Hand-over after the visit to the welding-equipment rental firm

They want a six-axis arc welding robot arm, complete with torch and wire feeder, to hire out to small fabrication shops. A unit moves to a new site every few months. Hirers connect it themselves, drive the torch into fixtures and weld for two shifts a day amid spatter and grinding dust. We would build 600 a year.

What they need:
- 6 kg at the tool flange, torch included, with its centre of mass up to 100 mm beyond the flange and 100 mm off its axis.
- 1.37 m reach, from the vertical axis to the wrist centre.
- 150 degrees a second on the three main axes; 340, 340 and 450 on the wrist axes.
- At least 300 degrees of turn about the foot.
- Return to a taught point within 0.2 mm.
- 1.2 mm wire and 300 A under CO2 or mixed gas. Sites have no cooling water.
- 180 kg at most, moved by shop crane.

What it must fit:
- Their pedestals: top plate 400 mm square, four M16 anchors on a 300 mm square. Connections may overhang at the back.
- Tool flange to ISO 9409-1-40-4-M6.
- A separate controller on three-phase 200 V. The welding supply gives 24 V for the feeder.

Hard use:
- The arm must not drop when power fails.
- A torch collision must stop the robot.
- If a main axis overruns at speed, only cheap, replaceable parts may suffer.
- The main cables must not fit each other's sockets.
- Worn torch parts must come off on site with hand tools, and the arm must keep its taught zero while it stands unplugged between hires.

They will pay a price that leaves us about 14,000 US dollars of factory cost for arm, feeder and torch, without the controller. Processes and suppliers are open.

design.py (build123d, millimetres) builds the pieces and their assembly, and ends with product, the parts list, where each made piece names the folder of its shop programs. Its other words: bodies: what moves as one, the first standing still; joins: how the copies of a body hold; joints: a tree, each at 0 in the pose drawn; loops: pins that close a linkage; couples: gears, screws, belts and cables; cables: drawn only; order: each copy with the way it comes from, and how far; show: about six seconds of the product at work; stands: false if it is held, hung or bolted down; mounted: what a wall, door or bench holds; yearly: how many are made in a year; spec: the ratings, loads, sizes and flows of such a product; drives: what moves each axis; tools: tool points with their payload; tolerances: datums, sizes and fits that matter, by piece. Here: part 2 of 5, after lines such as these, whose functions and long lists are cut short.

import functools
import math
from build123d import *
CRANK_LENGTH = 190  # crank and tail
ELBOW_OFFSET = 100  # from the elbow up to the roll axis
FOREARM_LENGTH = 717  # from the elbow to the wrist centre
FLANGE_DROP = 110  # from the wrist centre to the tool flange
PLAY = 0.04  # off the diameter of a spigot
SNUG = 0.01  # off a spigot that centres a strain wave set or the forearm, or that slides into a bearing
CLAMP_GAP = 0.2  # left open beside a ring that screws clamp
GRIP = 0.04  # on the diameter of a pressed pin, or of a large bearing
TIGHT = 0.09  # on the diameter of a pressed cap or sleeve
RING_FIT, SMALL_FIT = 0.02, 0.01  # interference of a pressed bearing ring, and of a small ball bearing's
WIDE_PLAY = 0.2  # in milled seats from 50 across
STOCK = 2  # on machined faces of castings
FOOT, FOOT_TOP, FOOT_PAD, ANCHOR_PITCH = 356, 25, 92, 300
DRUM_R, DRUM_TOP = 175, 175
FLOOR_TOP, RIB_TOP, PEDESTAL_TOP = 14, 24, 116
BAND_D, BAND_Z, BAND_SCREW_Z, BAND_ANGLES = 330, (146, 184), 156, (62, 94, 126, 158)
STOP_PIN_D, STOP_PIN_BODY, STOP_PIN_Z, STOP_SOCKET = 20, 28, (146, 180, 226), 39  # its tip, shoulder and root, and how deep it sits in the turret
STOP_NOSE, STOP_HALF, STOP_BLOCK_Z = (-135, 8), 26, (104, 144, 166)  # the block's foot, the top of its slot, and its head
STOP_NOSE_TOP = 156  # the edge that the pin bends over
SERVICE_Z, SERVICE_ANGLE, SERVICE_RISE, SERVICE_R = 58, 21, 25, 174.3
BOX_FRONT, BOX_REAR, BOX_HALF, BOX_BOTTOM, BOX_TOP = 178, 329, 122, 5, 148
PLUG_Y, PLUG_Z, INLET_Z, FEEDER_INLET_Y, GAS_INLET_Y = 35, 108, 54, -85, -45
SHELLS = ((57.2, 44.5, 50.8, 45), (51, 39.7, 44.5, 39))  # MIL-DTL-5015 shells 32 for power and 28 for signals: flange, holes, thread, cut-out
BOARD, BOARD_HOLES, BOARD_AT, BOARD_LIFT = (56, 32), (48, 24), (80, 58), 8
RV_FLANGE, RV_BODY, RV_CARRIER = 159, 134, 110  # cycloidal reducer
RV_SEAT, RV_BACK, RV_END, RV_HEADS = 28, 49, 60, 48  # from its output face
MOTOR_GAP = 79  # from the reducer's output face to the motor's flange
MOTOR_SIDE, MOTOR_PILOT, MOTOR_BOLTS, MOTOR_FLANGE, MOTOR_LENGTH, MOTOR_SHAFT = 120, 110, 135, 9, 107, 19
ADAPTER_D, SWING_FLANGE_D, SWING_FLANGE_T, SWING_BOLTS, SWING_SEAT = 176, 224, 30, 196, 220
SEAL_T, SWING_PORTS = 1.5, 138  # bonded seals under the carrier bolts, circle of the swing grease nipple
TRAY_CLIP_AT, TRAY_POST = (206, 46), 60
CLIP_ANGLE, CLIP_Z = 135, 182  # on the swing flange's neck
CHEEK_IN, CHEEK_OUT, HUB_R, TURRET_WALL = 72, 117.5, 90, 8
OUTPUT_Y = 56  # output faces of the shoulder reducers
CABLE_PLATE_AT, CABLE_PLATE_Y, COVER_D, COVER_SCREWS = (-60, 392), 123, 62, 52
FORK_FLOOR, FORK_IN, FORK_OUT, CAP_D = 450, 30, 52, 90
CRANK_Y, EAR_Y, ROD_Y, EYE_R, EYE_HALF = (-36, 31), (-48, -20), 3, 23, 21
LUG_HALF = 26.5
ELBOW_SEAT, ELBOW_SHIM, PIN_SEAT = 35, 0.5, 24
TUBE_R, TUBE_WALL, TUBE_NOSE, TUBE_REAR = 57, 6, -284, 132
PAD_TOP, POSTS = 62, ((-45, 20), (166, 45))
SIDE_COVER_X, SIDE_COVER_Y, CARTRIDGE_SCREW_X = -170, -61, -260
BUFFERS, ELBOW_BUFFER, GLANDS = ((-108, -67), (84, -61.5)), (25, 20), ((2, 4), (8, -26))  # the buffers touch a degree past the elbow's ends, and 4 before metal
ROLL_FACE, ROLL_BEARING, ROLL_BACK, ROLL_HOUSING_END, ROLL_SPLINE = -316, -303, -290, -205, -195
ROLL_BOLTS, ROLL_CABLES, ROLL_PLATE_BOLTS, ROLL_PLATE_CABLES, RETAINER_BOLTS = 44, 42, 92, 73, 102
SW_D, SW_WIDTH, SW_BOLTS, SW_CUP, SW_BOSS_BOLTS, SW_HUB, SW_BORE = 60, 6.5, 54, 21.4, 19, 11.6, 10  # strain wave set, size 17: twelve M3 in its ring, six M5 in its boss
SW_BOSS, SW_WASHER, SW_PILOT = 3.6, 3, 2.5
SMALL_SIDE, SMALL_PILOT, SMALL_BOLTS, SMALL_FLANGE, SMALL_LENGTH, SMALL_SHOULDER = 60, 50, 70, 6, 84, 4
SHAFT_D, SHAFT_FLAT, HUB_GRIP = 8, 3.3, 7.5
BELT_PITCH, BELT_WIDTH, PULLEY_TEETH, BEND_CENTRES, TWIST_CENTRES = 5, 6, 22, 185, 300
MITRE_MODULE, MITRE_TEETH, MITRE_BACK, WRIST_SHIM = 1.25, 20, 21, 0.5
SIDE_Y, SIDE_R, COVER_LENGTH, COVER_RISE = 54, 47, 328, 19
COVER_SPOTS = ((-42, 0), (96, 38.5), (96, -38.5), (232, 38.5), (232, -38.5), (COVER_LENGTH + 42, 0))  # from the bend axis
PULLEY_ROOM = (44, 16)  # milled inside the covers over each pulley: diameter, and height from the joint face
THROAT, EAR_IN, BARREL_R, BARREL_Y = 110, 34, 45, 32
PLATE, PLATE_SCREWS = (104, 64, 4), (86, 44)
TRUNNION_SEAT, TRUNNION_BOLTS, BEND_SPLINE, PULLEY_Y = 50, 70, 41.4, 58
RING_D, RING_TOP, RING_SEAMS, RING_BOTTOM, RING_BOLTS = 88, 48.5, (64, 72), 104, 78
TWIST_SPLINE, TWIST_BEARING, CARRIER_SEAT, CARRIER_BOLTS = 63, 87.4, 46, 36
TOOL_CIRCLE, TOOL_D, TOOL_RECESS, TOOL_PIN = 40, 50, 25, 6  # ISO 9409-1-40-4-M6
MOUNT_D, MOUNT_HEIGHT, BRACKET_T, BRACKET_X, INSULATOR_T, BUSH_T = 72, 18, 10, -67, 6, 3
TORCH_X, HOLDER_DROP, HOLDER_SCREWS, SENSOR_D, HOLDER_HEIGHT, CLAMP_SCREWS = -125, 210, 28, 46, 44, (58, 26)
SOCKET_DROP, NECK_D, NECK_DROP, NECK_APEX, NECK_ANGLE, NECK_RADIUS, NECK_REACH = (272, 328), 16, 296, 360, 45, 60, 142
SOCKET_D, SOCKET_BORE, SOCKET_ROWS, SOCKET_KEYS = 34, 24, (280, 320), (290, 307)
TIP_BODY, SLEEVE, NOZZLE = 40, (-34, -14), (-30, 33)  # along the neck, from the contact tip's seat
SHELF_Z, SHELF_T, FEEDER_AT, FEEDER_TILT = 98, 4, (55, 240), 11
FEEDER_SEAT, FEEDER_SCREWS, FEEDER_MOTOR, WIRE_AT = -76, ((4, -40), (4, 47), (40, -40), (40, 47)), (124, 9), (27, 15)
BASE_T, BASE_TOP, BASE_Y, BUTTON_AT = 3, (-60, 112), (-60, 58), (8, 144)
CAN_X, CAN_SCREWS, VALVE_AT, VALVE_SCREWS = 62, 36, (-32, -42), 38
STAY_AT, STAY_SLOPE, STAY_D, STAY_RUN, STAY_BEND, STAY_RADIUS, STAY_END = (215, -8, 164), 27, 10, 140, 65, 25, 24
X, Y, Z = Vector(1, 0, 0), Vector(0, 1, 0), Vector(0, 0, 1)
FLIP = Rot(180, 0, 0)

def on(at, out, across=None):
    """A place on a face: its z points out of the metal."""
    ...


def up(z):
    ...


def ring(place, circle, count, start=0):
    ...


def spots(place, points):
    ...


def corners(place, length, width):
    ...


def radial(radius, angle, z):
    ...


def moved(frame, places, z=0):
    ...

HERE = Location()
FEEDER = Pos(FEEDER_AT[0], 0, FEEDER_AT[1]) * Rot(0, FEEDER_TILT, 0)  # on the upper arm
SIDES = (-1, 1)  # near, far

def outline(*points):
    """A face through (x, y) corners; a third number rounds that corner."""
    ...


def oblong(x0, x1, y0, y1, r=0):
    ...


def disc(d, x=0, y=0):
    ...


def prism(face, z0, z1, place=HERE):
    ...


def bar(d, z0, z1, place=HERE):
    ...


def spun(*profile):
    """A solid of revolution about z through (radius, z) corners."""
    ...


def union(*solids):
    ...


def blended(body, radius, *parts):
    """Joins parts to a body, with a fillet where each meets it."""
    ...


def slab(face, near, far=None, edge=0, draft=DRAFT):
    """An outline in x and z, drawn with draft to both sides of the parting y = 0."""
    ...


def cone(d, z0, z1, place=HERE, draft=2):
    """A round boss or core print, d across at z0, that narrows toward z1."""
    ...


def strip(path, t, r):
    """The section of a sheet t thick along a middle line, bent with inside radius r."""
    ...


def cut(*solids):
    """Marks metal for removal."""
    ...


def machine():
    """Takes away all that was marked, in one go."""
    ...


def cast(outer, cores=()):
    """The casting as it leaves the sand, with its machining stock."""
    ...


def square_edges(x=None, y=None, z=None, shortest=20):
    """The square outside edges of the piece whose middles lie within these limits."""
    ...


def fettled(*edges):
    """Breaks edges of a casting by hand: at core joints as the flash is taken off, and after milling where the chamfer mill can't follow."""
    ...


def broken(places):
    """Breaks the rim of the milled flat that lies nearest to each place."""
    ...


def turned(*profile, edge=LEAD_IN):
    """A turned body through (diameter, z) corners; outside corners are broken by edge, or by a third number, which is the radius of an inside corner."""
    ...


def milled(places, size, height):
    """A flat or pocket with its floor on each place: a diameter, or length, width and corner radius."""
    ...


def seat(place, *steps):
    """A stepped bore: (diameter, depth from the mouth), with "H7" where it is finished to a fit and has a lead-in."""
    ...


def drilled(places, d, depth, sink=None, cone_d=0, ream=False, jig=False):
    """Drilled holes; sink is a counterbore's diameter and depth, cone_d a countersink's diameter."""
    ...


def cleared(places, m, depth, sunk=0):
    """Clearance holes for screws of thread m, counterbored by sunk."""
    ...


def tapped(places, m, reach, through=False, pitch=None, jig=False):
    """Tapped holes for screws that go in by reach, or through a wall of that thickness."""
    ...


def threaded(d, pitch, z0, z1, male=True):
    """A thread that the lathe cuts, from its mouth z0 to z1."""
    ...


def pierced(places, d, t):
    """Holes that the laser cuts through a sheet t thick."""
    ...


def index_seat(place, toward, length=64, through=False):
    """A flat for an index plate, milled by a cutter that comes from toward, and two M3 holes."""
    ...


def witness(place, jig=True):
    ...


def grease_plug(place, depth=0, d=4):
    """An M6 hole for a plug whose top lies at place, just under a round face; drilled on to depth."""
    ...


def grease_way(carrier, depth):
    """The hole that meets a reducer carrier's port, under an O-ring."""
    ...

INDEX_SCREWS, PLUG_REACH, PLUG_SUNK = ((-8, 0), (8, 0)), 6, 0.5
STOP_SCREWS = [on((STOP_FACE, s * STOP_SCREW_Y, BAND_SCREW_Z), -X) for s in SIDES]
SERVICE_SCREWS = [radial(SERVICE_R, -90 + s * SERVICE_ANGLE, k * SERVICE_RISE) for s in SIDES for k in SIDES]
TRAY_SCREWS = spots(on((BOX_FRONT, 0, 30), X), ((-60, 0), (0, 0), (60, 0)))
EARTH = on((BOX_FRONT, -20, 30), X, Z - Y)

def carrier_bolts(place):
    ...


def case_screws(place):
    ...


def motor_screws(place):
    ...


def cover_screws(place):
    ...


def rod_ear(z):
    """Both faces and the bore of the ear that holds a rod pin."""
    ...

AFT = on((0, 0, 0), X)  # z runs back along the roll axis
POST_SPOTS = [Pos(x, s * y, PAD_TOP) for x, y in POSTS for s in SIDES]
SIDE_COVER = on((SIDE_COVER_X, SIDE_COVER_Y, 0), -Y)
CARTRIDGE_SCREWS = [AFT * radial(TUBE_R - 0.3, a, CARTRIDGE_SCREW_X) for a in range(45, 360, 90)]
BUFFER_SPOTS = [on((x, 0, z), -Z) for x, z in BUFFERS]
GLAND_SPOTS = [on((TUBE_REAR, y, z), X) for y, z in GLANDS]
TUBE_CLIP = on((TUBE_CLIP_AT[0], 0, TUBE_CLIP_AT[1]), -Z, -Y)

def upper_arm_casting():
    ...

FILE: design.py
def make_upper_arm():
    with BuildPart() as arm:
        cast(*upper_arm_casting())
        fettled(square_edges(x=(100, CRANK_LENGTH), z=(5, PAD_TOP + 2 * STOCK)), square_edges(x=(100, 220), y=(EAR_Y[1] + STOCK,) * 2))  # horns and tail
        fettled(square_edges(x=(-70, 10), y=(-14, 14), z=(-150, -60)), *[square_edges(x=(TUBE_REAR, TUBE_REAR + 8), y=side, z=(-TUBE_R, 0)) for side in ((-TUBE_R, -35), (35, TUBE_R))])  # harness groove and rear wall
        nose = on((TUBE_NOSE, 0, 0), -X)
        milled([nose], 2 * TUBE_R + 4, 5)
        seat(nose, (100, 44, "H7"))
        drilled(CARTRIDGE_SCREWS, 6.6, 9, cone_d=13.6, jig=True)
        for s in SIDES:
            milled([on((0, s * LUG_HALF, -ELBOW_OFFSET), Y * s)], 44, STOCK + 1)
        seat(on((0, LUG_HALF, -ELBOW_OFFSET), Y), (25, 2 * LUG_HALF + 1, "H7"))
        rod_ear(-ELBOW_OFFSET)
        witness(up(-ELBOW_OFFSET) * Rot(0, -32.5, 0) * on((-45, -20, 0), -X))
        milled([SIDE_COVER], COVER_D + 6, STOCK + 1)
        tapped(cover_screws(SIDE_COVER), 4, 6)
        milled([Pos(x, 0, PAD_TOP) for x, _ in POSTS], (44, 126, 9), STOCK + 2)
        tapped(POST_SPOTS, 6, 10)
        milled(BUFFER_SPOTS, ELBOW_BUFFER[0] + 2, 12)
        tapped(BUFFER_SPOTS, 6, 8)
        tapped([TUBE_CLIP], 6, 10, jig=True)
        milled(GLAND_SPOTS, 25, STOCK + 3)
        tapped(GLAND_SPOTS, 16, 10, through=True, pitch=1.5)
        machine()
        broken([nose, SIDE_COVER, *POST_SPOTS[1:]])
        fettled(square_edges(x=(CRANK_LENGTH + 10, CRANK_LENGTH + 30), y=(EAR_Y[1],) * 2, shortest=60))  # rim of the tail's eye
    return arm.part


# ================================================================ Forearm, from the bend axis
FOREARM_REAR = FOREARM_LENGTH + ROLL_FACE
FOREARM_SIDES = [on((0, s * SIDE_Y, 0), Y * s) for s in SIDES]
MOTOR_SPOTS = [side * Pos(x, 0, 0) for side, x in zip(FOREARM_SIDES, (BEND_CENTRES, TWIST_CENTRES))]
BEND_INDEX = on((0, -40.5, BARREL_R), Z, -X)  # read with the wrist square to the forearm


def roll_bolts(place):
    return ring(place, ROLL_BOLTS, 4, 45)


def trunnion_screws(place):
    return ring(place, TRUNNION_BOLTS, 6, 30)


@functools.cache
def forearm_casting():
    flat = slab(oblong(-SIDE_R - 1.2, COVER_LENGTH + SIDE_R + 1.2, -SIDE_R - 1.2, SIDE_R + 1.2, SIDE_R + 1.2), SIDE_Y + STOCK)
    neck = AFT * spun((0, THROAT + 10), (46, THROAT + 10), (TUBE_R - 3, 300), (TUBE_R - 1.5, COVER_LENGTH + 60), (0, COVER_LENGTH + 60)) & slab(oblong(0, COVER_LENGTH + 59.5, -70, 70), 60)
    rear = AFT * spun((0, COVER_LENGTH + 26), (TUBE_R - 3, COVER_LENGTH + 26), (TUBE_R - 0.5, FOREARM_REAR + 4), (0, FOREARM_REAR + 4)) & slab(oblong(0, FOREARM_REAR + 3.5, -70, 70), 60)  # grows out of the neck behind its fillet
    gap = slab(oblong(-75, THROAT, -75, 75, 6), EAR_IN)
    sweep = slab(oblong(0, THROAT, -75, 75, 6), RING_D / 2 + 2, edge=3).cut(bar(2 * SIDE_R, -60, 60, Plane.XZ.location))
    room = slab(outline((THROAT + 7, -42.5, 14), (COVER_LENGTH + 37, -42.5, 41), (COVER_LENGTH + 37, 42.5, 41), (THROAT + 7, 42.5, 14)), SIDE_Y - 8, edge=3)
    room = union(room, slab(oblong(TWIST_CENTRES + 15, FOREARM_REAR - 18, -42, 42, 6), 45) & bar(96, 0, 400, AFT))
    windows = [slab(oblong(x - 35.5, x + 35.5, -34, 34, 7), SIDE_Y + 22) for x in (BEND_CENTRES, TWIST_CENTRES)]
    return union(blended(flat, 8, neck), rear), (union(gap, sweep, slab(disc(59), SIDE_Y + 22)), union(room, *windows))


def make_forearm():
    with BuildPart() as forearm:
        cast(*forearm_casting())
        for side, motor in zip(FOREARM_SIDES, MOTOR_SPOTS):
            milled([side * Pos(FOREARM_REAR / 2 - 20, 0, 0)], (FOREARM_REAR + 80, 110, 11), STOCK + 1)
            seat(side, (77, SIDE_Y - TRUNNION_SEAT), (63, SIDE_Y - EAR_IN + 1, "H7"))
            tapped(trunnion_screws(side * up(TRUNNION_SEAT - SIDE_Y)), 3, 6)
            tapped(spots(side, COVER_SPOTS), 4, 8, through=True)
            tapped(corners(motor, *PLATE_SCREWS), 4, 8, through=True)
        rear = on((FOREARM_REAR, 0, 0), X)
        milled([rear], 2 * TUBE_R + 2, STOCK + 3)
        seat(rear, (24, 4, "H7"))
        tapped(roll_bolts(rear), 6, 11)
        drilled(ring(rear, ROLL_CABLES, 2), 11, 22)
        index_seat(BEND_INDEX, -Y, 46)
        witness(FOREARM_SIDES[0] * Pos(FOREARM_REAR - 4, 0, 0), jig=False)
        machine()
    return forearm.part


def stadium(*profile):
    """A profile (distance from the middle line, height) led round the forearm cover's outline."""
    end = spun(*profile)
    section = outline(*profile[1:-1], *[(-p[0], *p[1:]) for p in profile[-2:0:-1]])
    half = prism(oblong(-60, 0, -60, 60), -30, 30)
    return union(end & half, prism(section, 0, COVER_LENGTH, Plane.YZ.location), Pos(COVER_LENGTH, 0, 0) * end.cut(half))


@functools.cache
def forearm_cover_casting():
    skin = stadium((0, -STOCK), (SIDE_R + 0.2, -STOCK), (SIDE_R - 0.2, 5, 5), (25, COVER_RISE, 12), (0, COVER_RISE))
    room = stadium((0, -20), (SIDE_R - 4, -20), (SIDE_R - 3.4, -STOCK), (SIDE_R - 4, 3, 3), (24, COVER_RISE - 3.5, 8), (0, COVER_RISE - 3.5))
    bosses = [cone(12, 0, 14 + STOCK, Pos(x, y, 14) * FLIP, 1.5) for x, y in COVER_SPOTS]
    return skin, (room.cut(*bosses),)


def make_forearm_cover():
    room_d, room_top = PULLEY_ROOM
    with BuildPart() as cover:
        cast(*forearm_cover_casting())
        milled([Pos(COVER_LENGTH / 2, 0, 0) * FLIP], (COVER_LENGTH + 110, 110, 11), STOCK + 1)
        milled([Pos(x, 0, room_top) * FLIP for x in (0, BEND_CENTRES, TWIST_CENTRES)], room_d, STOCK)
        milled(spots(up(4), COVER_SPOTS), 7.6, 12)
        cleared(spots(up(4), COVER_SPOTS), 4, 5)
        machine()
    return cover.part


# ================================================================ Wrist body, with the flange axis down
BARREL_ENDS = [on((0, s * BARREL_Y, 0), Y * s) for s in SIDES]
DOWN = FLIP  # z runs from the wrist centre to the tool
BARREL_PLUGS = [on((0.2 - BARREL_R, s * 19, 0), -X) for s in SIDES]  # grease for the bend set, and for the mitre gears
BEND_CUP, BEND_HUB_D, BEND_HUB_T, HUB_SUNK = BEND_SPLINE - SW_CUP, 66, 4.5, 1.8


def ring_screws(place):
    return ring(place, RING_BOLTS, 6)


def spline_screws(place):
    return ring(place, SW_BOLTS, 12)


def boss_screws(place):
    return ring(place, SW_BOSS_BOLTS, 6)


def hub_screws(place):
    """Six round the bend axis; none lies over the twist carrier's bore."""
    return [place * Rot(0, 0, a) * Pos(27, 0, 0) for a in range(-30, 211, 48)]


@functools.cache
def wrist_body_casting():
    barrel = bar(2 * BARREL_R, -40, 40, Plane.XZ.location)
    neck = DOWN * spun((0, 0), (BARREL_Y - 1, 0), (BARREL_Y - 1, RING_TOP, 1), (RING_D / 2, RING_TOP + 1.5, 2), (RING_D / 2, 70), (0, 70))
    drawn = lambda half: Rot(0, 0, 90) * slab(oblong(-half, half, -RING_SEAMS[0] - 3.2, 60), 50)
    near, far = BARREL_ENDS
    gear_room = union(far * spun((0, -44), (12.5, -44, 4), (12.5, 30), (0, 31)), DOWN * spun((0, 0), (11.5, 0), (11.5, 48), (19.5, 48, 2), (19.5, 55), (28, 55, 1), (28, 95), (0, 97)))
    return union(barrel & drawn(BARREL_Y + 3.2), neck & drawn(50)), (gear_room, near * spun((0, -14), (30.5, -14, 2), (30.5, -7), (33, -7, 1), (33, 28), (0, 30)))


def make_wrist_body():
    with BuildPart() as body:
        cast(*wrist_body_casting())
        near, far = BARREL_ENDS
        milled(BARREL_ENDS, 2 * BARREL_R + 2, 4)
        floor = BEND_CUP - BEND_HUB_T
        seat(near, (72 - RING_FIT, 9, "H7"), (BEND_HUB_D, BARREL_Y - floor, "H7"))  # ball bearing 6811, bend hub
        seat(far, (42 - RING_FIT, 7, "H7"), (36, 11.5), (30, BARREL_Y + floor + 1))  # ball bearing 6806, room for the mitre gears
        tapped(hub_screws(near * up(floor - BARREL_Y)), 4, 9.5)
        grease_plug(BARREL_PLUGS[0], 13, 5)
        grease_plug(BARREL_PLUGS[1], 31)
        witness(Pos(0, 3 - BARREL_Y, BARREL_R))
        mouth = DOWN * up(RING_SEAMS[0])
        milled([mouth], RING_D + 4, 4)
        seat(mouth, (68, 8, "H7"), (61, 11), (44, RING_SEAMS[0] - CARRIER_SEAT), (28, RING_SEAMS[0] - 4, "H7"))
        tapped(ring_screws(mouth), 4, 9)
        tapped(ring(DOWN * up(CARRIER_SEAT), CARRIER_BOLTS, 4, 45), 3, 5)
        machine()
    return body.part


# ================================================================ Turned pieces of the main axes
PORT_Z = 67.5  # grease ports, from the reducer's output face
NECK_CLIP = Rot(0, 0, CLIP_ANGLE) * on((ADAPTER_D / 2, 0, CLIP_Z - PEDESTAL_TOP), X, -Z)
SWING_PORT, SWING_NIPPLE = radial(ADAPTER_D / 2, 180, PORT_Z), Pos(-SWING_PORTS / 2, 0, MOTOR_GAP)


def motor_face():
    """Tapped holes for a main motor."""
    tapped(motor_screws(up(MOTOR_GAP)), 8, 11)


def grease_inlet(place):
    """New grease comes in behind the reducer, and drives the old out through its carrier."""
    grease_plug(place, (ADAPTER_D - MOTOR_PILOT) / 2 + 1)


def make_motor_adapter():
    shoulder = CHEEK_OUT - OUTPUT_Y + 0.5
    with BuildPart() as adapter:
        turned((RV_BODY, RV_BACK), (RV_FLANGE, RV_BACK), (RV_FLANGE, shoulder), (ADAPTER_D, shoulder), (ADAPTER_D, MOTOR_GAP, 1.5), (MOTOR_PILOT, MOTOR_GAP), (MOTOR_PILOT, RV_END + 0.5), (RV_BODY, RV_END + 0.5), edge=0.8)
        cleared(case_screws(up(MOTOR_GAP)), 6, MOTOR_GAP - RV_BACK + 1, 7)
        motor_face()
        grease_inlet(radial(ADAPTER_D / 2, 270, PORT_Z))
        machine()
    return adapter.part


def make_swing_flange():  # sinks the swing motor under the crank's sweep
    top, rim = SWING_SEAT - PEDESTAL_TOP, SWING_FLANGE_D - WIDE_PLAY
    with BuildPart() as flange:
        turned((RV_BODY, RV_BACK), (ADAPTER_D, RV_BACK), (ADAPTER_D, top - SWING_FLANGE_T), (rim, top - SWING_FLANGE_T), (rim, top), (158, top), (158, MOTOR_GAP), (MOTOR_PILOT, MOTOR_GAP), (MOTOR_PILOT, RV_END + 0.5), (RV_BODY, RV_END + 0.5), edge=0.8)
        tapped(case_screws(up(RV_BACK) * FLIP), 6, 14)
        cleared(ring(up(top), SWING_BOLTS, 8, 22.5), 10, SWING_FLANGE_T + 1)
        motor_face()
        grease_inlet(SWING_PORT)  # plugged at the neck
        tapped([SWING_NIPPLE], 6, 8, jig=True)  # into it from above, beside the motor
        tapped([NECK_CLIP], 6, 10, jig=True)
        machine()
    return flange.part


HUB_FOOT = CRANK_Y[1] - OUTPUT_Y


def make_crank_hub():
    foot = HUB_FOOT
    with BuildPart() as hub:
        turned((40, foot - 5), (50 - PLAY, foot - 5), (50 - PLAY, foot), (100 + SMALL_FIT, foot), (100 + SMALL_FIT, -5), (108, -5), (108, -4), (118, -4), (118, 3), (RV_CARRIER, 3), (RV_CARRIER, 0), (40, 0))
        cleared(carrier_bolts(HERE), 10, 1 - foot)
        grease_way(HERE, 1 - foot)
        machine()
    return hub.part


def make_stop_pin():  # soft, so that it bends at about 19 kN and takes up an overrun in 10 mm; renewed after one
    tip, shoulder, root = STOP_PIN_Z
    with BuildPart() as pin:
        turned((0, 0), (STOP_PIN_BODY - PLAY, 0), (STOP_PIN_BODY - PLAY, root - shoulder - 5), (STOP_PIN_D, root - shoulder - 1), (STOP_PIN_D, root - tip, 1), (0, root - tip))
        tapped([FLIP], 12, 17)
        machine()
    return pin.part


def stop_block_outline():
    return oblong(-170, STOP_NOSE[0], -STOP_HALF, STOP_HALF, 3) & disc(BAND_D)


def make_stop_block():  # its foot stands in the base's slot, and the screws only keep it there
    (foot, ledge, top), (nose, half), back = STOP_BLOCK_Z, STOP_NOSE, -153
    with BuildPart() as block:
        extrude(up(foot) * stop_block_outline(), top - foot, dir=Z)
        milled([Pos(back + 15, s * (half + 15), ledge) for s in SIDES], (30, 30, 6.5), top - ledge)  # the pin comes in beside the nose
        milled([Pos(back + 15, 0, STOP_NOSE_TOP)], (30, 2 * STOP_HALF, 6.5), top - STOP_NOSE_TOP)
        milled([Pos(back - 9, 0, ledge + 2) * FLIP], (20, 2 * STOP_HALF + 20, 8), ledge + 2 - foot)
        tapped(moved(HERE, STOP_SCREWS, -5), 8, 12, through=True, jig=True)
        machine()
    return block.part


def make_elbow_shaft():
    back = ELBOW_SEAT + 15
    with BuildPart() as shaft:
        turned((0, -back - 5), (34, -back - 5), (34, -back), (25 - 0.03, -back), (25 - 0.03, back - 2, 0.3), (22.8, back - 2), (22.8, back + 0.5), (25 - 0.03, back + 0.5, 0), (25 - 0.03, back + 7.5, 1), (0, back + 7.5))
        threaded(25, 1.5, back + 7.5, back + 0.5)
        drilled(ring(up(-back - 5) * FLIP, 22, 2), 4, 3, jig=True)  # for a pin spanner
        machine()
    return shaft.part


def make_elbow_spacer():
    with BuildPart() as spacer:
        turned((25.1, LUG_HALF), (32, LUG_HALF), (32, ELBOW_SEAT - ELBOW_SHIM), (25.1, ELBOW_SEAT - ELBOW_SHIM), edge=0.4)
    return spacer.part


def make_elbow_cap():
    with BuildPart() as cap:
        turned((52, -5), (60 + TIGHT, -5), (60 + TIGHT, 0), (CAP_D - 6, 0), (CAP_D - 6, 1.2), (CAP_D, 1.2), (CAP_D, 4), (CAP_D - 3, 6.5), (CAP_D - 12, 8), (0, 8), (0, 6), (52, 6))  # a lever goes under its rim
    return cap.part


ROD_BEARING = 1.5 + 11.75  # from the rod's middle to the back of each inner ring
ROD_SPACER = ROD_BEARING - 11  # and to its front
PIN_ROOT = 0.4  # radius at the pin's shoulders, under the bearing's 0.6


def make_rod_pin():  # pressed into its ear; both cones slide on, and the nut clamps them with their spacer
    near, far = ROD_Y - ROD_BEARING, ROD_Y + ROD_BEARING
    with BuildPart() as pin:
        turned((0, EAR_Y[0] - 3), (PIN_SEAT + 4, EAR_Y[0] - 3, 1), (PIN_SEAT + 4, EAR_Y[0]), (PIN_SEAT + GRIP, EAR_Y[0], PIN_ROOT), (PIN_SEAT + GRIP, EAR_Y[1]), (20, EAR_Y[1], PIN_ROOT), (20, near),
               (15 - SNUG, near, PIN_ROOT), (15 - SNUG, far - 0.75), (10.5, far - 0.75), (10.5, far + 1.25), (12, far + 1.25, 0), (12, far + 6.75, 0.7), (0, far + 6.75))
        threaded(12, 1, far + 6.75, far + 1.25)
    return pin.part


def make_rod_spacer():  # between the cones; picked by its length, which sets their preload
    with BuildPart() as spacer:
        turned((15.1, -ROD_SPACER), (20, -ROD_SPACER), (20, ROD_SPACER), (15.1, ROD_SPACER), edge=0.3)
    return spacer.part


def make_rod_cap():
    with BuildPart() as cap:
        turned((30, -4), (35 - RING_FIT + TIGHT, -4), (35 - RING_FIT + TIGHT, 0), (37, 0), (37, 1), (40, 1), (40, 2.5), (0, 2.5), (0, 0.5), (30, 0.5), edge=0.4)  # a lever goes under its rim
    return cap.part


# ================================================================ Roll cartridge, along the roll axis
ROLL_INDEX = radial(TUBE_R - 2, 180, (ROLL_FACE + ROLL_BEARING + 1) / 2)
ROLL_MOTOR = ROLL_SPLINE + SW_HUB + SMALL_SHOULDER
ROLL_CUP_SEAL = ROLL_SPLINE - SW_CUP - 9  # closes the roll set's grease room
ROLL_PLUG = radial(48.9, 180, ROLL_SPLINE + 9)  # grease, behind the round cover
WRIST_SOCKET, SOCKET_EARS = Pos(-37, 0, ROLL_MOTOR), ((1.5, -16), (1.5, 16))  # behind it too


def retainer_screws(place):
    return ring(place, RETAINER_BOLTS, 6, 30)


def plate_screws(place):
    return ring(place, ROLL_PLATE_BOLTS, 6, 30)


def plate_cables(place):
    return ring(place, ROLL_PLATE_CABLES, 2, 90)


def small_motor_screws(place):
    return ring(place, SMALL_BOLTS, 4, 45)


def make_roll_retainer():
    with BuildPart() as retainer:
        turned((82, ROLL_FACE + 1), (2 * TUBE_R, ROLL_FACE + 1), (2 * TUBE_R, ROLL_BEARING), (78, ROLL_BEARING), (78, ROLL_FACE + 7), (82, ROLL_FACE + 7), edge=0.8)
        cleared(retainer_screws(up(ROLL_FACE + 1) * FLIP), 4, 13, 5)
        index_seat(ROLL_INDEX, -Z, 46)
        machine()
    return retainer.part


def make_roll_housing():
    face = ROLL_BEARING + CLAMP_GAP  # the retainer bears on the bearing's split ring alone
    with BuildPart() as housing:
        turned((90, face), (2 * TUBE_R, face), (2 * TUBE_R, TUBE_NOSE), (100 - SNUG, TUBE_NOSE), (100 - SNUG, -244), (98, -241), (98, ROLL_HOUSING_END), (86, ROLL_HOUSING_END), (86, -248), (80, -250), (80, ROLL_BACK), (90, ROLL_BACK), edge=0.6)
        tapped(retainer_screws(up(face) * FLIP), 4, 9)
        tapped(plate_screws(up(ROLL_HOUSING_END)), 3, 5)
        tapped([radial(50, a, CARTRIDGE_SCREW_X) for a in range(45, 360, 90)], 6, 10, through=True, jig=True)
        machine()
    return housing.part


def make_roll_spindle():
    end = ROLL_BACK - CLAMP_GAP  # the shaft's flange bears on the inner ring alone
    with BuildPart() as spindle:
        turned((14, ROLL_FACE - 3), (24 - PLAY, ROLL_FACE - 3), (24 - PLAY, ROLL_FACE), (70, ROLL_FACE), (70, ROLL_BEARING), (60, ROLL_BEARING), (60, end), (20, end), (20, ROLL_BACK - 6), (14, ROLL_BACK - 6))
        cleared(roll_bolts(up(end)), 6, 27)
        drilled(ring(up(end), ROLL_CABLES, 2), 11, 27)
        machine()
    return spindle.part


def make_roll_shaft():
    end = ROLL_SPLINE - SW_CUP
    with BuildPart() as shaft:
        turned((0, ROLL_BACK - 5), (20 - SNUG, ROLL_BACK - 5), (20 - SNUG, ROLL_BACK), (70, ROLL_BACK), (70, ROLL_BACK + 8), (27, ROLL_BACK + 8), (27, end), (0, end))
        cleared(roll_bolts(up(ROLL_BACK) * FLIP), 6, 8.5)
        drilled(ring(up(ROLL_BACK) * FLIP, ROLL_CABLES, 2), 11, 8.5)
        seat(up(end), (SW_BORE, SW_PILOT + 1, "H7"))
        tapped(boss_screws(up(end)), 5, 5.5)
        machine()
    return shaft.part


def make_roll_plate():
    front, lip = ROLL_HOUSING_END - 3, ROLL_CUP_SEAL - 1
    with BuildPart() as plate:
        turned((32, lip), (52, lip), (52, front), (86 - SNUG, front), (86 - SNUG, ROLL_HOUSING_END), (98, ROLL_HOUSING_END), (98, ROLL_SPLINE + 2), (SW_D, ROLL_SPLINE + 2), (SW_D, ROLL_SPLINE), (46, ROLL_SPLINE),
               (46, ROLL_CUP_SEAL + 7), (37, ROLL_CUP_SEAL + 7), (37, ROLL_CUP_SEAL), (32, ROLL_CUP_SEAL))
        tapped(spline_screws(up(ROLL_SPLINE)), 3, 5.5)
        cleared(plate_screws(up(ROLL_SPLINE + 2)), 3, 13)
        drilled(plate_cables(up(ROLL_SPLINE + 2)), 11, 16)
        machine()
    return plate.part


def make_roll_motor_ring():
    with BuildPart() as spacer:
        turned((SW_D + SNUG, ROLL_SPLINE + 2), (98, ROLL_SPLINE + 2), (98, ROLL_MOTOR), (SMALL_PILOT, ROLL_MOTOR), (SMALL_PILOT, ROLL_SPLINE + 10.5), (SW_D + SNUG, ROLL_SPLINE + 10.5))
        cleared(plate_screws(up(ROLL_MOTOR)), 3, 15)
        drilled(plate_cables(up(ROLL_MOTOR)), 10, 15, cone_d=11.5, jig=True)
        tapped(small_motor_screws(up(ROLL_MOTOR)), 4, 6)
        tapped(spots(WRIST_SOCKET, SOCKET_EARS), 3, 5)
        grease_plug(ROLL_PLUG, 20, 3)
        machine()
    return spacer.part


def make_flexspline_washer():  # on the boss inside each flexspline
    with BuildPart() as washer:
        turned((7.5, -SW_BOSS - SW_PILOT), (SW_BORE - SMALL_FIT - SNUG / 2, -SW_BOSS - SW_PILOT), (SW_BORE - SMALL_FIT - SNUG / 2, 0), (27, 0), (27, SW_WASHER), (7.5, SW_WASHER), edge=0.3)
        cleared(boss_screws(up(SW_WASHER)), 5, SW_WASHER + 0.5)
        machine()
    return washer.part


# ================================================================ Wrist, each piece along its axis from the wrist centre
SPLINE_BACK = BEND_SPLINE + SW_WIDTH
TWIST_HUB = TWIST_SPLINE - SW_HUB
TWIST_CUP = TWIST_SPLINE + SW_CUP
MITRE_TOE = 8.5
SMALL_SEAT = 16 - SMALL_FIT  # ball bearings 688
PILOT_SEAT, SHAFT_FLOAT = BEND_CUP - SW_PILOT - 4.1, 0.2  # the pilot bearing's shoulder stops the bend shaft inward


def trunnion_flange():
    cleared(trunnion_screws(up(SIDE_Y)), 3, SIDE_Y - TRUNNION_SEAT + 0.5)


def make_bend_trunnion():
    with BuildPart() as trunnion:
        turned((46, BARREL_Y - 9), (55 - SNUG, BARREL_Y - 9), (55 - SNUG, BARREL_Y), (60, BARREL_Y), (60, EAR_IN), (63 - SNUG, EAR_IN), (63 - SNUG, TRUNNION_SEAT), (76, TRUNNION_SEAT), (76, SIDE_Y), (SW_D, SIDE_Y), (SW_D, BEND_SPLINE), (46, BEND_SPLINE))
        trunnion_flange()
        tapped(spline_screws(up(BEND_SPLINE)), 3, 5.5)
        machine()
    return trunnion.part

def make_bend_hub():  # gives the flexspline's screws steel to bite in, and takes its torque to a wider circle
    floor, bore = BEND_CUP - BEND_HUB_T, SW_BORE - SMALL_FIT
    with BuildPart() as hub:
        turned((8.8, PILOT_SEAT - 1), (13, PILOT_SEAT - 1), (13, floor - 1.5), (28, floor - 1.5), (28, floor), (BEND_HUB_D - SNUG, floor), (BEND_HUB_D - SNUG, BEND_CUP), (bore, BEND_CUP), (bore, PILOT_SEAT), (8.8, PILOT_SEAT), edge=0.3)
        tapped(boss_screws(up(BEND_CUP)), 5, BEND_HUB_T + 1.5, through=True)
        cleared(hub_screws(up(BEND_CUP)), 4, BEND_HUB_T + 0.5, HUB_SUNK)
        machine()
    return hub.part


def make_bend_bearing_cover():
    with BuildPart() as cover:
        turned((44, SPLINE_BACK), (SW_D - SNUG, SPLINE_BACK), (SW_D - SNUG, SPLINE_BACK + 4), (30, SPLINE_BACK + 4), (30, PULLEY_Y + 1), (13.5, PULLEY_Y + 1), (13.5, PULLEY_Y), (SMALL_SEAT, PULLEY_Y), (SMALL_SEAT, PULLEY_Y - 5), (21, PULLEY_Y - 5), (21, SPLINE_BACK + 1), (44, SPLINE_BACK + 1), edge=0.3)
        cleared(spline_screws(up(SPLINE_BACK + 4)), 3, 4.5)
        machine()
    return cover.part


def make_twist_trunnion():
    floor = PULLEY_Y - 5 - SHAFT_FLOAT  # the outer bearing stops on the shaft's collar, clear of this shoulder
    with BuildPart() as trunnion:
        turned((SMALL_SEAT, MITRE_BACK), (30 - SNUG, MITRE_BACK), (30 - SNUG, BARREL_Y + WRIST_SHIM), (34, BARREL_Y + WRIST_SHIM), (34, EAR_IN), (63 - SNUG, EAR_IN), (63 - SNUG, TRUNNION_SEAT), (76, TRUNNION_SEAT), (76, SIDE_Y), (30, SIDE_Y), (30, PULLEY_Y),
               (SMALL_SEAT, PULLEY_Y), (SMALL_SEAT, floor), (13.5, floor), (13.5, MITRE_BACK + 5), (SMALL_SEAT, MITRE_BACK + 5))
        trunnion_flange()
        machine()
    return trunnion.part


def make_twist_carrier():
    floor = TWIST_HUB - 5 - SHAFT_FLOAT  # the lower bearing stops on the shaft's collar, clear of this shoulder
    with BuildPart() as carrier:
        turned((SMALL_SEAT, MITRE_BACK), (28 - SNUG, MITRE_BACK), (28 - SNUG, CARRIER_SEAT), (43, CARRIER_SEAT), (43, TWIST_HUB), (SMALL_SEAT, TWIST_HUB), (SMALL_SEAT, floor), (13.5, floor), (13.5, MITRE_BACK + 5), (SMALL_SEAT, MITRE_BACK + 5))
        cleared(ring(up(TWIST_HUB), CARRIER_BOLTS, 4, 45), 3, 6)
        machine()
    return carrier.part


def shaft_end(end, run):
    """A driving flat that runs in from a shaft's end, and the hole for its end screw."""
    way = 1 if run < 0 else -1
    milled([on((SHAFT_FLAT, 0, end + (run + 4 * way) / 2), X)], (24, abs(run) + 4, 2.2), 3)
    tapped([on((0, 0, end), Z * way)], 4, 8)


def make_bend_shaft():
    end, collar = PULLEY_Y + HUB_GRIP - 0.3, BEND_SPLINE + SW_HUB - HUB_GRIP
    stop = PILOT_SEAT + 4 + SHAFT_FLOAT
    with BuildPart() as shaft:
        turned((0, PILOT_SEAT), (5 - SNUG / 2, PILOT_SEAT), (5 - SNUG / 2, stop), (6.5, stop), (6.5, 32.5), (11, 32.5), (11, collar), (SHAFT_D, collar), (SHAFT_D, end), (0, end), edge=0.3)
        shaft_end(end, collar - end)
        machine()
    return shaft.part


def mitre_shaft(hub):
    """The shaft from a mitre gear through two bearings to a hub that starts at hub."""
    toe, end = MITRE_TOE + 0.3, hub + HUB_GRIP - 0.3
    turned((0, toe), (SHAFT_D, toe), (SHAFT_D, MITRE_BACK + 5), (10.5, MITRE_BACK + 5), (10.5, hub - 5), (SHAFT_D, hub - 5), (SHAFT_D, end), (0, end), edge=0.3)
    shaft_end(toe, MITRE_BACK + 0.5 - toe)
    shaft_end(end, hub - 0.5 - end)
    machine()


def make_twist_cross_shaft():
    with BuildPart() as shaft:
        mitre_shaft(PULLEY_Y)
    return shaft.part


def make_twist_input_shaft():
    with BuildPart() as shaft:
        mitre_shaft(TWIST_HUB)
    return shaft.part


RING_PLUG = radial(RING_D / 2 - 0.1, 195, sum(RING_SEAMS) / 2)  # grease for the twist set


def make_spline_ring():
    top = TWIST_SPLINE - SW_WIDTH
    with BuildPart() as holder:
        turned((SW_D, top), (68 - SNUG, top), (68 - SNUG, RING_SEAMS[0]), (RING_D, RING_SEAMS[0]), (RING_D, RING_SEAMS[1]), (65 - SNUG, RING_SEAMS[1]), (65 - SNUG, TWIST_BEARING), (56, TWIST_BEARING), (56, 80), (46, 80), (46, TWIST_SPLINE), (SW_D, TWIST_SPLINE))
        tapped(spline_screws(up(TWIST_SPLINE) * FLIP), 3, 5.5)
        cleared(ring_screws(up(RING_SEAMS[1])), 4, 8.5)
        tapped([RING_PLUG * up(PLUG_SUNK)], 4, PLUG_SUNK + 4, jig=True)
        drilled([RING_PLUG * up(-5)], 2.5, 17, jig=True)
        machine()
    return holder.part


RING_HEADS = 80
TWIST_INDEX = on((0, -42, 97.5), -Y, -X)  # on the far side, read with the torch in front


def make_output_ring():
    top = RING_SEAMS[1] + CLAMP_GAP  # the spline ring bears on the bearing's split ring alone
    with BuildPart() as housing:
        turned((65, top), (RING_D, top), (RING_D, RING_BOTTOM, 1.5), (62, RING_BOTTOM), (62, RING_BOTTOM - 5), (56, RING_BOTTOM - 5), (56, TWIST_BEARING + 10), (65, TWIST_BEARING + 10))
        milled([p * Pos(5, 0, 0) for p in ring_screws(up(RING_HEADS))], (18.6, 8.6, 4.3), RING_BOTTOM - RING_HEADS)  # flutes for the screw heads
        cleared(ring_screws(up(RING_HEADS)), 4, 8.5)
        index_seat(TWIST_INDEX, Z, 42)
        machine()
    return housing.part


def make_bearing_clamp():  # seats on the tool flange, and nips the inner ring by a picked shim
    with BuildPart() as clamp:
        turned((SW_BORE, TWIST_CUP), (48, TWIST_CUP), (48, TWIST_BEARING - CLAMP_GAP), (40 - SNUG, TWIST_BEARING - CLAMP_GAP), (40 - SNUG, TWIST_BEARING + 1.6), (SW_BORE, TWIST_BEARING + 1.6), edge=0.3)
        cleared(boss_screws(up(TWIST_CUP) * FLIP), 5, 5)
        machine()
    return clamp.part


def tool_screws(place):
    return ring(place, TOOL_CIRCLE, 4, 45)


def make_tool_flange():  # ISO 9409-1-40-4-M6
    top = TWIST_BEARING + 1.6
    with BuildPart() as flange:
        turned((0, top), (40, top), (40, TWIST_BEARING + 10), (TOOL_D, TWIST_BEARING + 10), (TOOL_D, FLANGE_DROP), (TOOL_RECESS, FLANGE_DROP), (TOOL_RECESS, FLANGE_DROP - 6), (0, FLANGE_DROP - 6))
        tapped(boss_screws(up(top) * FLIP), 5, 8.8)
        tapped(tool_screws(up(FLANGE_DROP)), 6, 7)
        drilled([Pos(TOOL_CIRCLE / 2, 0, FLANGE_DROP)], TOOL_PIN, 8, ream=True)
        witness(radial(TOOL_D / 2, 270, FLANGE_DROP - 3))
        machine()
    return flange.part


# ================================================================ Torch, from the wrist centre
BRACKET_TOP = FLANGE_DROP + MOUNT_HEIGHT
HOLDER_FACE = BRACKET_X - BRACKET_T / 2 - INSULATOR_T
HOLDER_BOLTS = [on((HOLDER_FACE, 0, -HOLDER_DROP + s * HOLDER_SCREWS / 2), X) for s in SIDES]
CLAMP_BOLTS = corners(on((TORCH_X + 0.5, 0, -HOLDER_DROP), -X), *CLAMP_SCREWS)
TORCH = Pos(TORCH_X, 0, 0) * DOWN
NECK_END = Pos(TORCH_X, 0, -NECK_APEX) * Rot(0, 180 - NECK_ANGLE, 0) * up(NECK_REACH)
HOLDER_DOWEL = on((TORCH_X + SENSOR_D / 2 - 1, 0, -HOLDER_DROP), -X)  # clocks the sensor
SOCKET_SCREWS = [radial(SOCKET_D / 2, a, z) for z in SOCKET_ROWS for a in (45, 135)]  # they bear in pockets of the sensor's nose and the neck's ferrule
SOCKET_PINS = [radial(SOCKET_D / 2, 270, z) for z in SOCKET_KEYS]


def make_torch_mount():
    with BuildPart() as mount:
        turned((16, FLANGE_DROP - 5), (TOOL_RECESS - 2 * PLAY, FLANGE_DROP - 5), (TOOL_RECESS - 2 * PLAY, FLANGE_DROP), (MOUNT_D, FLANGE_DROP, 1.5), (MOUNT_D, BRACKET_TOP), (16, BRACKET_TOP))
        cleared(tool_screws(up(FLANGE_DROP) * FLIP), 6, MOUNT_HEIGHT + 1)
        drilled([Pos(TOOL_CIRCLE / 2, 0, FLANGE_DROP) * FLIP], TOOL_PIN, 8, ream=True)
        machine()
    return mount.part


def make_torch_bracket():
    level, inner = -BRACKET_TOP - BRACKET_T / 2, BRACKET_X + BRACKET_T / 2
    with BuildPart() as bracket:
        extrude(Plane.XZ * strip([(0, level), (BRACKET_X, level), (BRACKET_X, -HOLDER_DROP)], BRACKET_T, 24), 17, both=True)
        add([bar(MOUNT_D, -BRACKET_TOP - BRACKET_T, -BRACKET_TOP), bar(56, -BRACKET_T, 0, on((inner, 0, -HOLDER_DROP), X))])
        drilled(tool_screws(DOWN * up(BRACKET_TOP + BRACKET_T)), 6.6, BRACKET_T + 1, cone_d=13.6, jig=True)
        drilled(moved(HERE, HOLDER_BOLTS, INSULATOR_T + BRACKET_T), 10, BRACKET_T + 1, jig=True)
        machine()
    return bracket.part


def make_torch_insulator():
    with BuildPart() as insulator:
        turned((0, 0), (56, 0), (56, INSULATOR_T), (0, INSULATOR_T))
        cleared(ring(up(INSULATOR_T), HOLDER_SCREWS, 2, 90), 6, INSULATOR_T + 1)
        machine()
    return insulator.part


def make_insulating_bush():
    with BuildPart() as bush:
        turned((6.3, -9.5), (9.9, -9.5), (9.9, 0), (17, 0), (17, BUSH_T), (6.3, BUSH_T), edge=0.3)
    return bush.part


def torch_holder_outline():
    return outline((HOLDER_FACE, -22, 2), (HOLDER_FACE, 22, 2), (-98, 22, 8), (-110, 35, 4), (TORCH_X + 0.5, 35), (TORCH_X + 0.5, -35), (-110, -35, 4), (-98, -22, 8)) - disc(SENSOR_D, TORCH_X)


HOLDER_Z = (-HOLDER_DROP - HOLDER_HEIGHT / 2, -HOLDER_DROP + HOLDER_HEIGHT / 2)


def make_torch_holder():
    with BuildPart() as holder:
        extrude(up(HOLDER_Z[0]) * torch_holder_outline(), HOLDER_HEIGHT, dir=Z)
        tapped(HOLDER_BOLTS, 6, 12)
        tapped(CLAMP_BOLTS, 4, 7)
        drilled([HOLDER_DOWEL], TOOL_PIN, 9, ream=True)
        machine()
    return holder.part


def torch_cap_outline():
    x = TORCH_X
    return outline((x - 0.5, -35), (x - 0.5, 35), (x - 13.5, 35, 1), (x - 13.5, 23.5, 5.5), (x - 29, 12, 10), (x - 29, -12, 10), (x - 13.5, -23.5, 5.5), (x - 13.5, -35, 1)) - disc(SENSOR_D, x)


def make_torch_cap():
    with BuildPart() as cap:
        extrude(up(HOLDER_Z[0]) * torch_cap_outline(), HOLDER_HEIGHT, dir=Z)
        cleared(moved(HERE, CLAMP_BOLTS, 14), 4, 14)
        machine()
    return cap.part


def make_torch_socket():  # couples the neck to the sensor, and carries no current
    top, bottom = SOCKET_DROP
    with BuildPart() as socket:
        turned((SOCKET_BORE, top, 0.8), (SOCKET_D, top, 1), (SOCKET_D, bottom, 2), (SOCKET_BORE, bottom, 0.8))
        tapped(SOCKET_SCREWS, 5, 5, through=True, jig=True)
        drilled(SOCKET_PINS, 3, 7, ream=True, jig=True)
        machine()
    return socket.part


def bent_bar(start, heading, run, angle, radius, end):
    """The middle line of a bar that is bent once about y."""
    a, way = Vector(start) + heading * run, heading.rotate(Axis.Y, angle)
    centre = a + heading.rotate(Axis.Y, math.copysign(90, angle)) * radius
    mid, b = (centre + (a - centre).rotate(Axis.Y, angle * k) for k in (0.5, 1))
    return Wire([Edge.make_line(start, a), Edge.make_three_point_arc(a, mid, b), Edge.make_line(b, b + way * end)])


NECK_TANGENT = NECK_RADIUS * math.tan(math.radians(NECK_ANGLE / 2))
NECK_RUNS = (NECK_APEX - NECK_DROP - NECK_TANGENT, NECK_REACH - TIP_BODY - NECK_TANGENT)
NECK_BORE, NECK_CORE, NECK_PLUG, BODY_THREAD = 5, 13, (10, 17), 12
NECK_SLIT, NECK_CROWN = (1, 11), (10.08, 3)  # two slits part the plug into four fingers, whose crown presses on the torch body's bore


def make_tip_body():  # carries the contact tip and the nozzle's insulator, and lets the gas out
    root, (collar, end) = -TIP_BODY, SLEEVE
    with BuildPart() as body:
        turned((0, root - BODY_THREAD), (10, root - BODY_THREAD, 0.7), (10, root - 2, 0), (8.5, root - 2), (8.5, root), (NECK_D, root), (NECK_D, collar), (10.5, collar), (10.5, collar + 2), (12, collar + 2, 0), (12, end, 0.7),
               (10, end), (10, 0), (0, 0), edge=0.3)
        threaded(10, 1, root - BODY_THREAD, root - 2)
        threaded(12, 1, end, collar + 2)
        tapped([HERE], 6, 7)  # contact tip M6
        drilled([up(root - BODY_THREAD) * FLIP], NECK_BORE, TIP_BODY + BODY_THREAD - 9)  # wire and gas
        drilled([radial(5, 90, end + 2)], 2.5, 11, jig=True)  # gas outlets
        drilled([radial(NECK_D / 2, 90, (root + collar) / 2)], 2.5, 3, jig=True)  # for a hook spanner
        machine()
    return body.part


def make_gas_nozzle():
    rear, mouth = NOZZLE
    with BuildPart() as nozzle:
        turned((17, rear, 0), (22, rear), (22, 14), (18, mouth), (15, mouth), (17, 14), edge=0.3)
        tapped([up(rear) * FLIP], 18, SLEEVE[1] - rear, pitch=1)
        machine()
    return nozzle.part


# ================================================================ Sheet metal
def arc_wall(inner, t, half_angle, z0, z1, facing):
    """Sheet rolled about z."""
    return Rot(0, 0, facing - half_angle) * Solid.revolve(Plane.XZ * oblong(inner, inner + t, z0, z1), 2 * half_angle, Axis.Z)


BAND_T, BAND_HALF_ANGLE, SERVICE_T, SERVICE_HALF_ANGLE, SERVICE_HALF = 5, 166, 1.5, 24.5, 32
BAND_R = BAND_D / 2 - WIDE_PLAY - BAND_T


def make_guard_band():  # closes the gap under the turret's skirt
    with BuildPart() as band:
        add(arc_wall(BAND_R, BAND_T, BAND_HALF_ANGLE, *BAND_Z, 0))
        tapped([radial(BAND_R + BAND_T + 0.1, s * a, BAND_SCREW_Z) for s in SIDES for a in BAND_ANGLES], 5, BAND_T, through=True, jig=True)
        machine()
    return band.part


def make_service_cover():
    with BuildPart() as cover:
        add(arc_wall(SERVICE_R, SERVICE_T, SERVICE_HALF_ANGLE, -SERVICE_HALF, SERVICE_HALF, -90))
        drilled(moved(HERE, SERVICE_SCREWS, SERVICE_T), 4.5, 3, jig=True)
        machine()
    return cover.part


BOX_T, BOX_SKIN = 4, 2
PLATE_BOLTS = spots(on((BOX_REAR, 0, 22), X), ((-95, 0), (0, 0), (95, 0)))
BOX_SCREWS = [on((262, s * BOX_HALF, 22), Y * s) for s in SIDES] + spots(Pos(BOX_REAR - 18, 0, BOX_TOP), ((0, -90), (0, 0), (0, 90)))
PLUGS = [on((BOX_REAR, s * PLUG_Y, PLUG_Z), X) for s in SIDES]
INLETS = [on((BOX_REAR, y, INLET_Z), X) for y in (FEEDER_INLET_Y, GAS_INLET_Y)]
BOARD_SEAT = on((BOX_REAR - BOX_T, *BOARD_AT), -X)
BATTERY_CLIP = Pos(262, 48, BOX_BOTTOM + BOX_T)
TRAY_SPOT = Pos(*TRAY_CLIP_AT, BOX_BOTTOM + BOX_T) * Rot(0, 0, -90)
PLUG_SCREWS = [p for plug, (_, holes, _, _) in zip(PLUGS, SHELLS) for p in corners(plug, holes, holes)]


def make_box_tray():
    floor, half = BOX_BOTTOM + BOX_T / 2, BOX_HALF - BOX_SKIN - BOX_T / 2
    with BuildPart() as tray:
        extrude(Plane.XZ * strip([(BOX_FRONT + BOX_T / 2, 42), (BOX_FRONT + BOX_T / 2, floor), (BOX_REAR - 1.5 * BOX_T, floor), (BOX_REAR - 1.5 * BOX_T, 32)], BOX_T, BOX_T), 108, both=True)
        add(prism(strip([(-half, 32), (-half, floor), (half, floor), (half, 32)], BOX_T, BOX_T), 200, 304, Plane.YZ.location))
        pierced(moved(HERE, [*TRAY_SCREWS, EARTH], BOX_T) + [TRAY_SPOT], 6.6, BOX_T)
        tapped(moved(HERE, PLATE_BOLTS, -BOX_T) + moved(HERE, BOX_SCREWS[:2], -BOX_SKIN) + [BATTERY_CLIP], 4, BOX_T, through=True, jig=True)
        machine()
    return tray.part


def make_connector_plate():
    x, top = BOX_REAR - BOX_T / 2, BOX_TOP - BOX_SKIN - BOX_T / 2
    with BuildPart() as plate:
        extrude(Plane.XZ * strip([(x, BOX_BOTTOM), (x, top), (BOX_REAR - 28, top)], BOX_T, BOX_T), BOX_HALF - 2 * BOX_SKIN, both=True)
        pierced(PLATE_BOLTS, 4.5, BOX_T)
        for plug, (*_, cut_out) in zip(PLUGS, SHELLS):
            pierced([plug], cut_out, BOX_T)
        tapped(PLUG_SCREWS, 4, BOX_T, through=True, jig=True)
        tapped(INLETS, 16, BOX_T, through=True, pitch=1, jig=True)
        tapped(corners(BOARD_SEAT, *BOARD_HOLES), 3, BOX_T, through=True, jig=True)
        tapped(moved(HERE, BOX_SCREWS[2:], -BOX_SKIN), 4, BOX_T, through=True, jig=True)
        machine()
    return plate.part


def make_box_cover():
    half, top = BOX_HALF - BOX_SKIN / 2, BOX_TOP - BOX_SKIN / 2
    with BuildPart() as cover:
        extrude(Plane.YZ.offset(130) * strip([(-half, BOX_BOTTOM), (-half, top), (half, top), (half, BOX_BOTTOM)], BOX_SKIN, BOX_SKIN), BOX_REAR - 130, dir=X)
        cut(bar(2 * DRUM_R - 3, BOX_TOP - 5, BOX_TOP + 1), prism(oblong(120, BOX_FRONT + 3, 0, FOOT_TOP + 4, 2), -130, 130, Plane.XZ.location))  # round the drum, over the foot
        pierced(BOX_SCREWS, 4.5, BOX_SKIN)
        machine()
    return cover.part


COVER_T, GROMMET_X = 2, -5


def make_round_cover():
    with BuildPart() as cover:
        extrude(disc(COVER_D), COVER_T)
        pierced(cover_screws(up(COVER_T)), 4.5, COVER_T)
        machine()
    return cover.part


def make_cable_plate():  # stays on its leads with the grommet; their plugs pass the opening behind it
    with BuildPart() as plate:
        extrude(disc(COVER_D), COVER_T)
        pierced(cover_screws(up(COVER_T)), 4.5, COVER_T)
        pierced([Pos(GROMMET_X, 0, COVER_T)], 19, COVER_T)
        machine()
    return plate.part


INDEX_TICKS = [(x, -2 if x else 1) for x in (-3, -1.5, 0, 1.5, 3)]  # place, and where each ends


def make_index_plate():
    with BuildPart() as plate:
        extrude(oblong(-13, 13, -5.5, 5.5, 1.5), 1)
        pierced(spots(up(1), INDEX_SCREWS), 3.4, 1)
        cut(*[prism(oblong(x - 0.1, x + 0.1, -5, end), 0.7, 1.1) for x, end in INDEX_TICKS])  # ticks for mastering
        machine()
    return plate.part


def make_motor_plate():
    length, width, t = PLATE
    with BuildPart() as plate:
        extrude(oblong(-length / 2, length / 2, -width / 2, width / 2, 8), t)
        pierced([up(t)], SMALL_PILOT + 0.3, t)
        cut(*[prism(oblong(-4.25, 4.25, -2.25, 2.25, 2.25), -1, t + 1, p) for p in corners(HERE, *PLATE_SCREWS)])  # slots to tension the belt
        tapped(small_motor_screws(up(t)), 4, t, through=True, jig=True)
        machine()
    return plate.part


SHELF_TOP = SHELF_Z + SHELF_T
SHELF_SCREWS = moved(HERE, POST_SPOTS, SHELF_TOP - PAD_TOP)
CAN_BOLTS = ring(Pos(CAN_X, 0, SHELF_TOP), CAN_SCREWS, 2, 90)
FEEDER_BOLTS = spots(FEEDER * up(FEEDER_SEAT), FEEDER_SCREWS)
VALVE = FEEDER * Pos(*VALVE_AT, FEEDER_SEAT)
MOTOR_LEAD = FEEDER * Pos(85, -40, FEEDER_SEAT)
BUTTON = on((BUTTON_AT[0], BASE_Y[0], BUTTON_AT[1]), -Y)
SENSOR_INLET = FEEDER * on((BASE_TOP[0] - BASE_T / 2, -8, FEEDER_SEAT - 30), -X)
STAY = Pos(*STAY_AT) * Rot(0, 90 + STAY_SLOPE, 0)


def make_feeder_shelf():
    with BuildPart() as shelf:
        extrude(up(SHELF_Z) * oblong(POSTS[0][0] - 10, POSTS[1][0] + 11, *BASE_Y, 4), SHELF_T)
        pierced(SHELF_SCREWS, 6.6, SHELF_T)
        pierced(CAN_BOLTS, 4.5, SHELF_T)
        pierced([Pos(CAN_X, 0, SHELF_TOP)], 20, SHELF_T)  # for the leads
        machine()
    return shelf.part
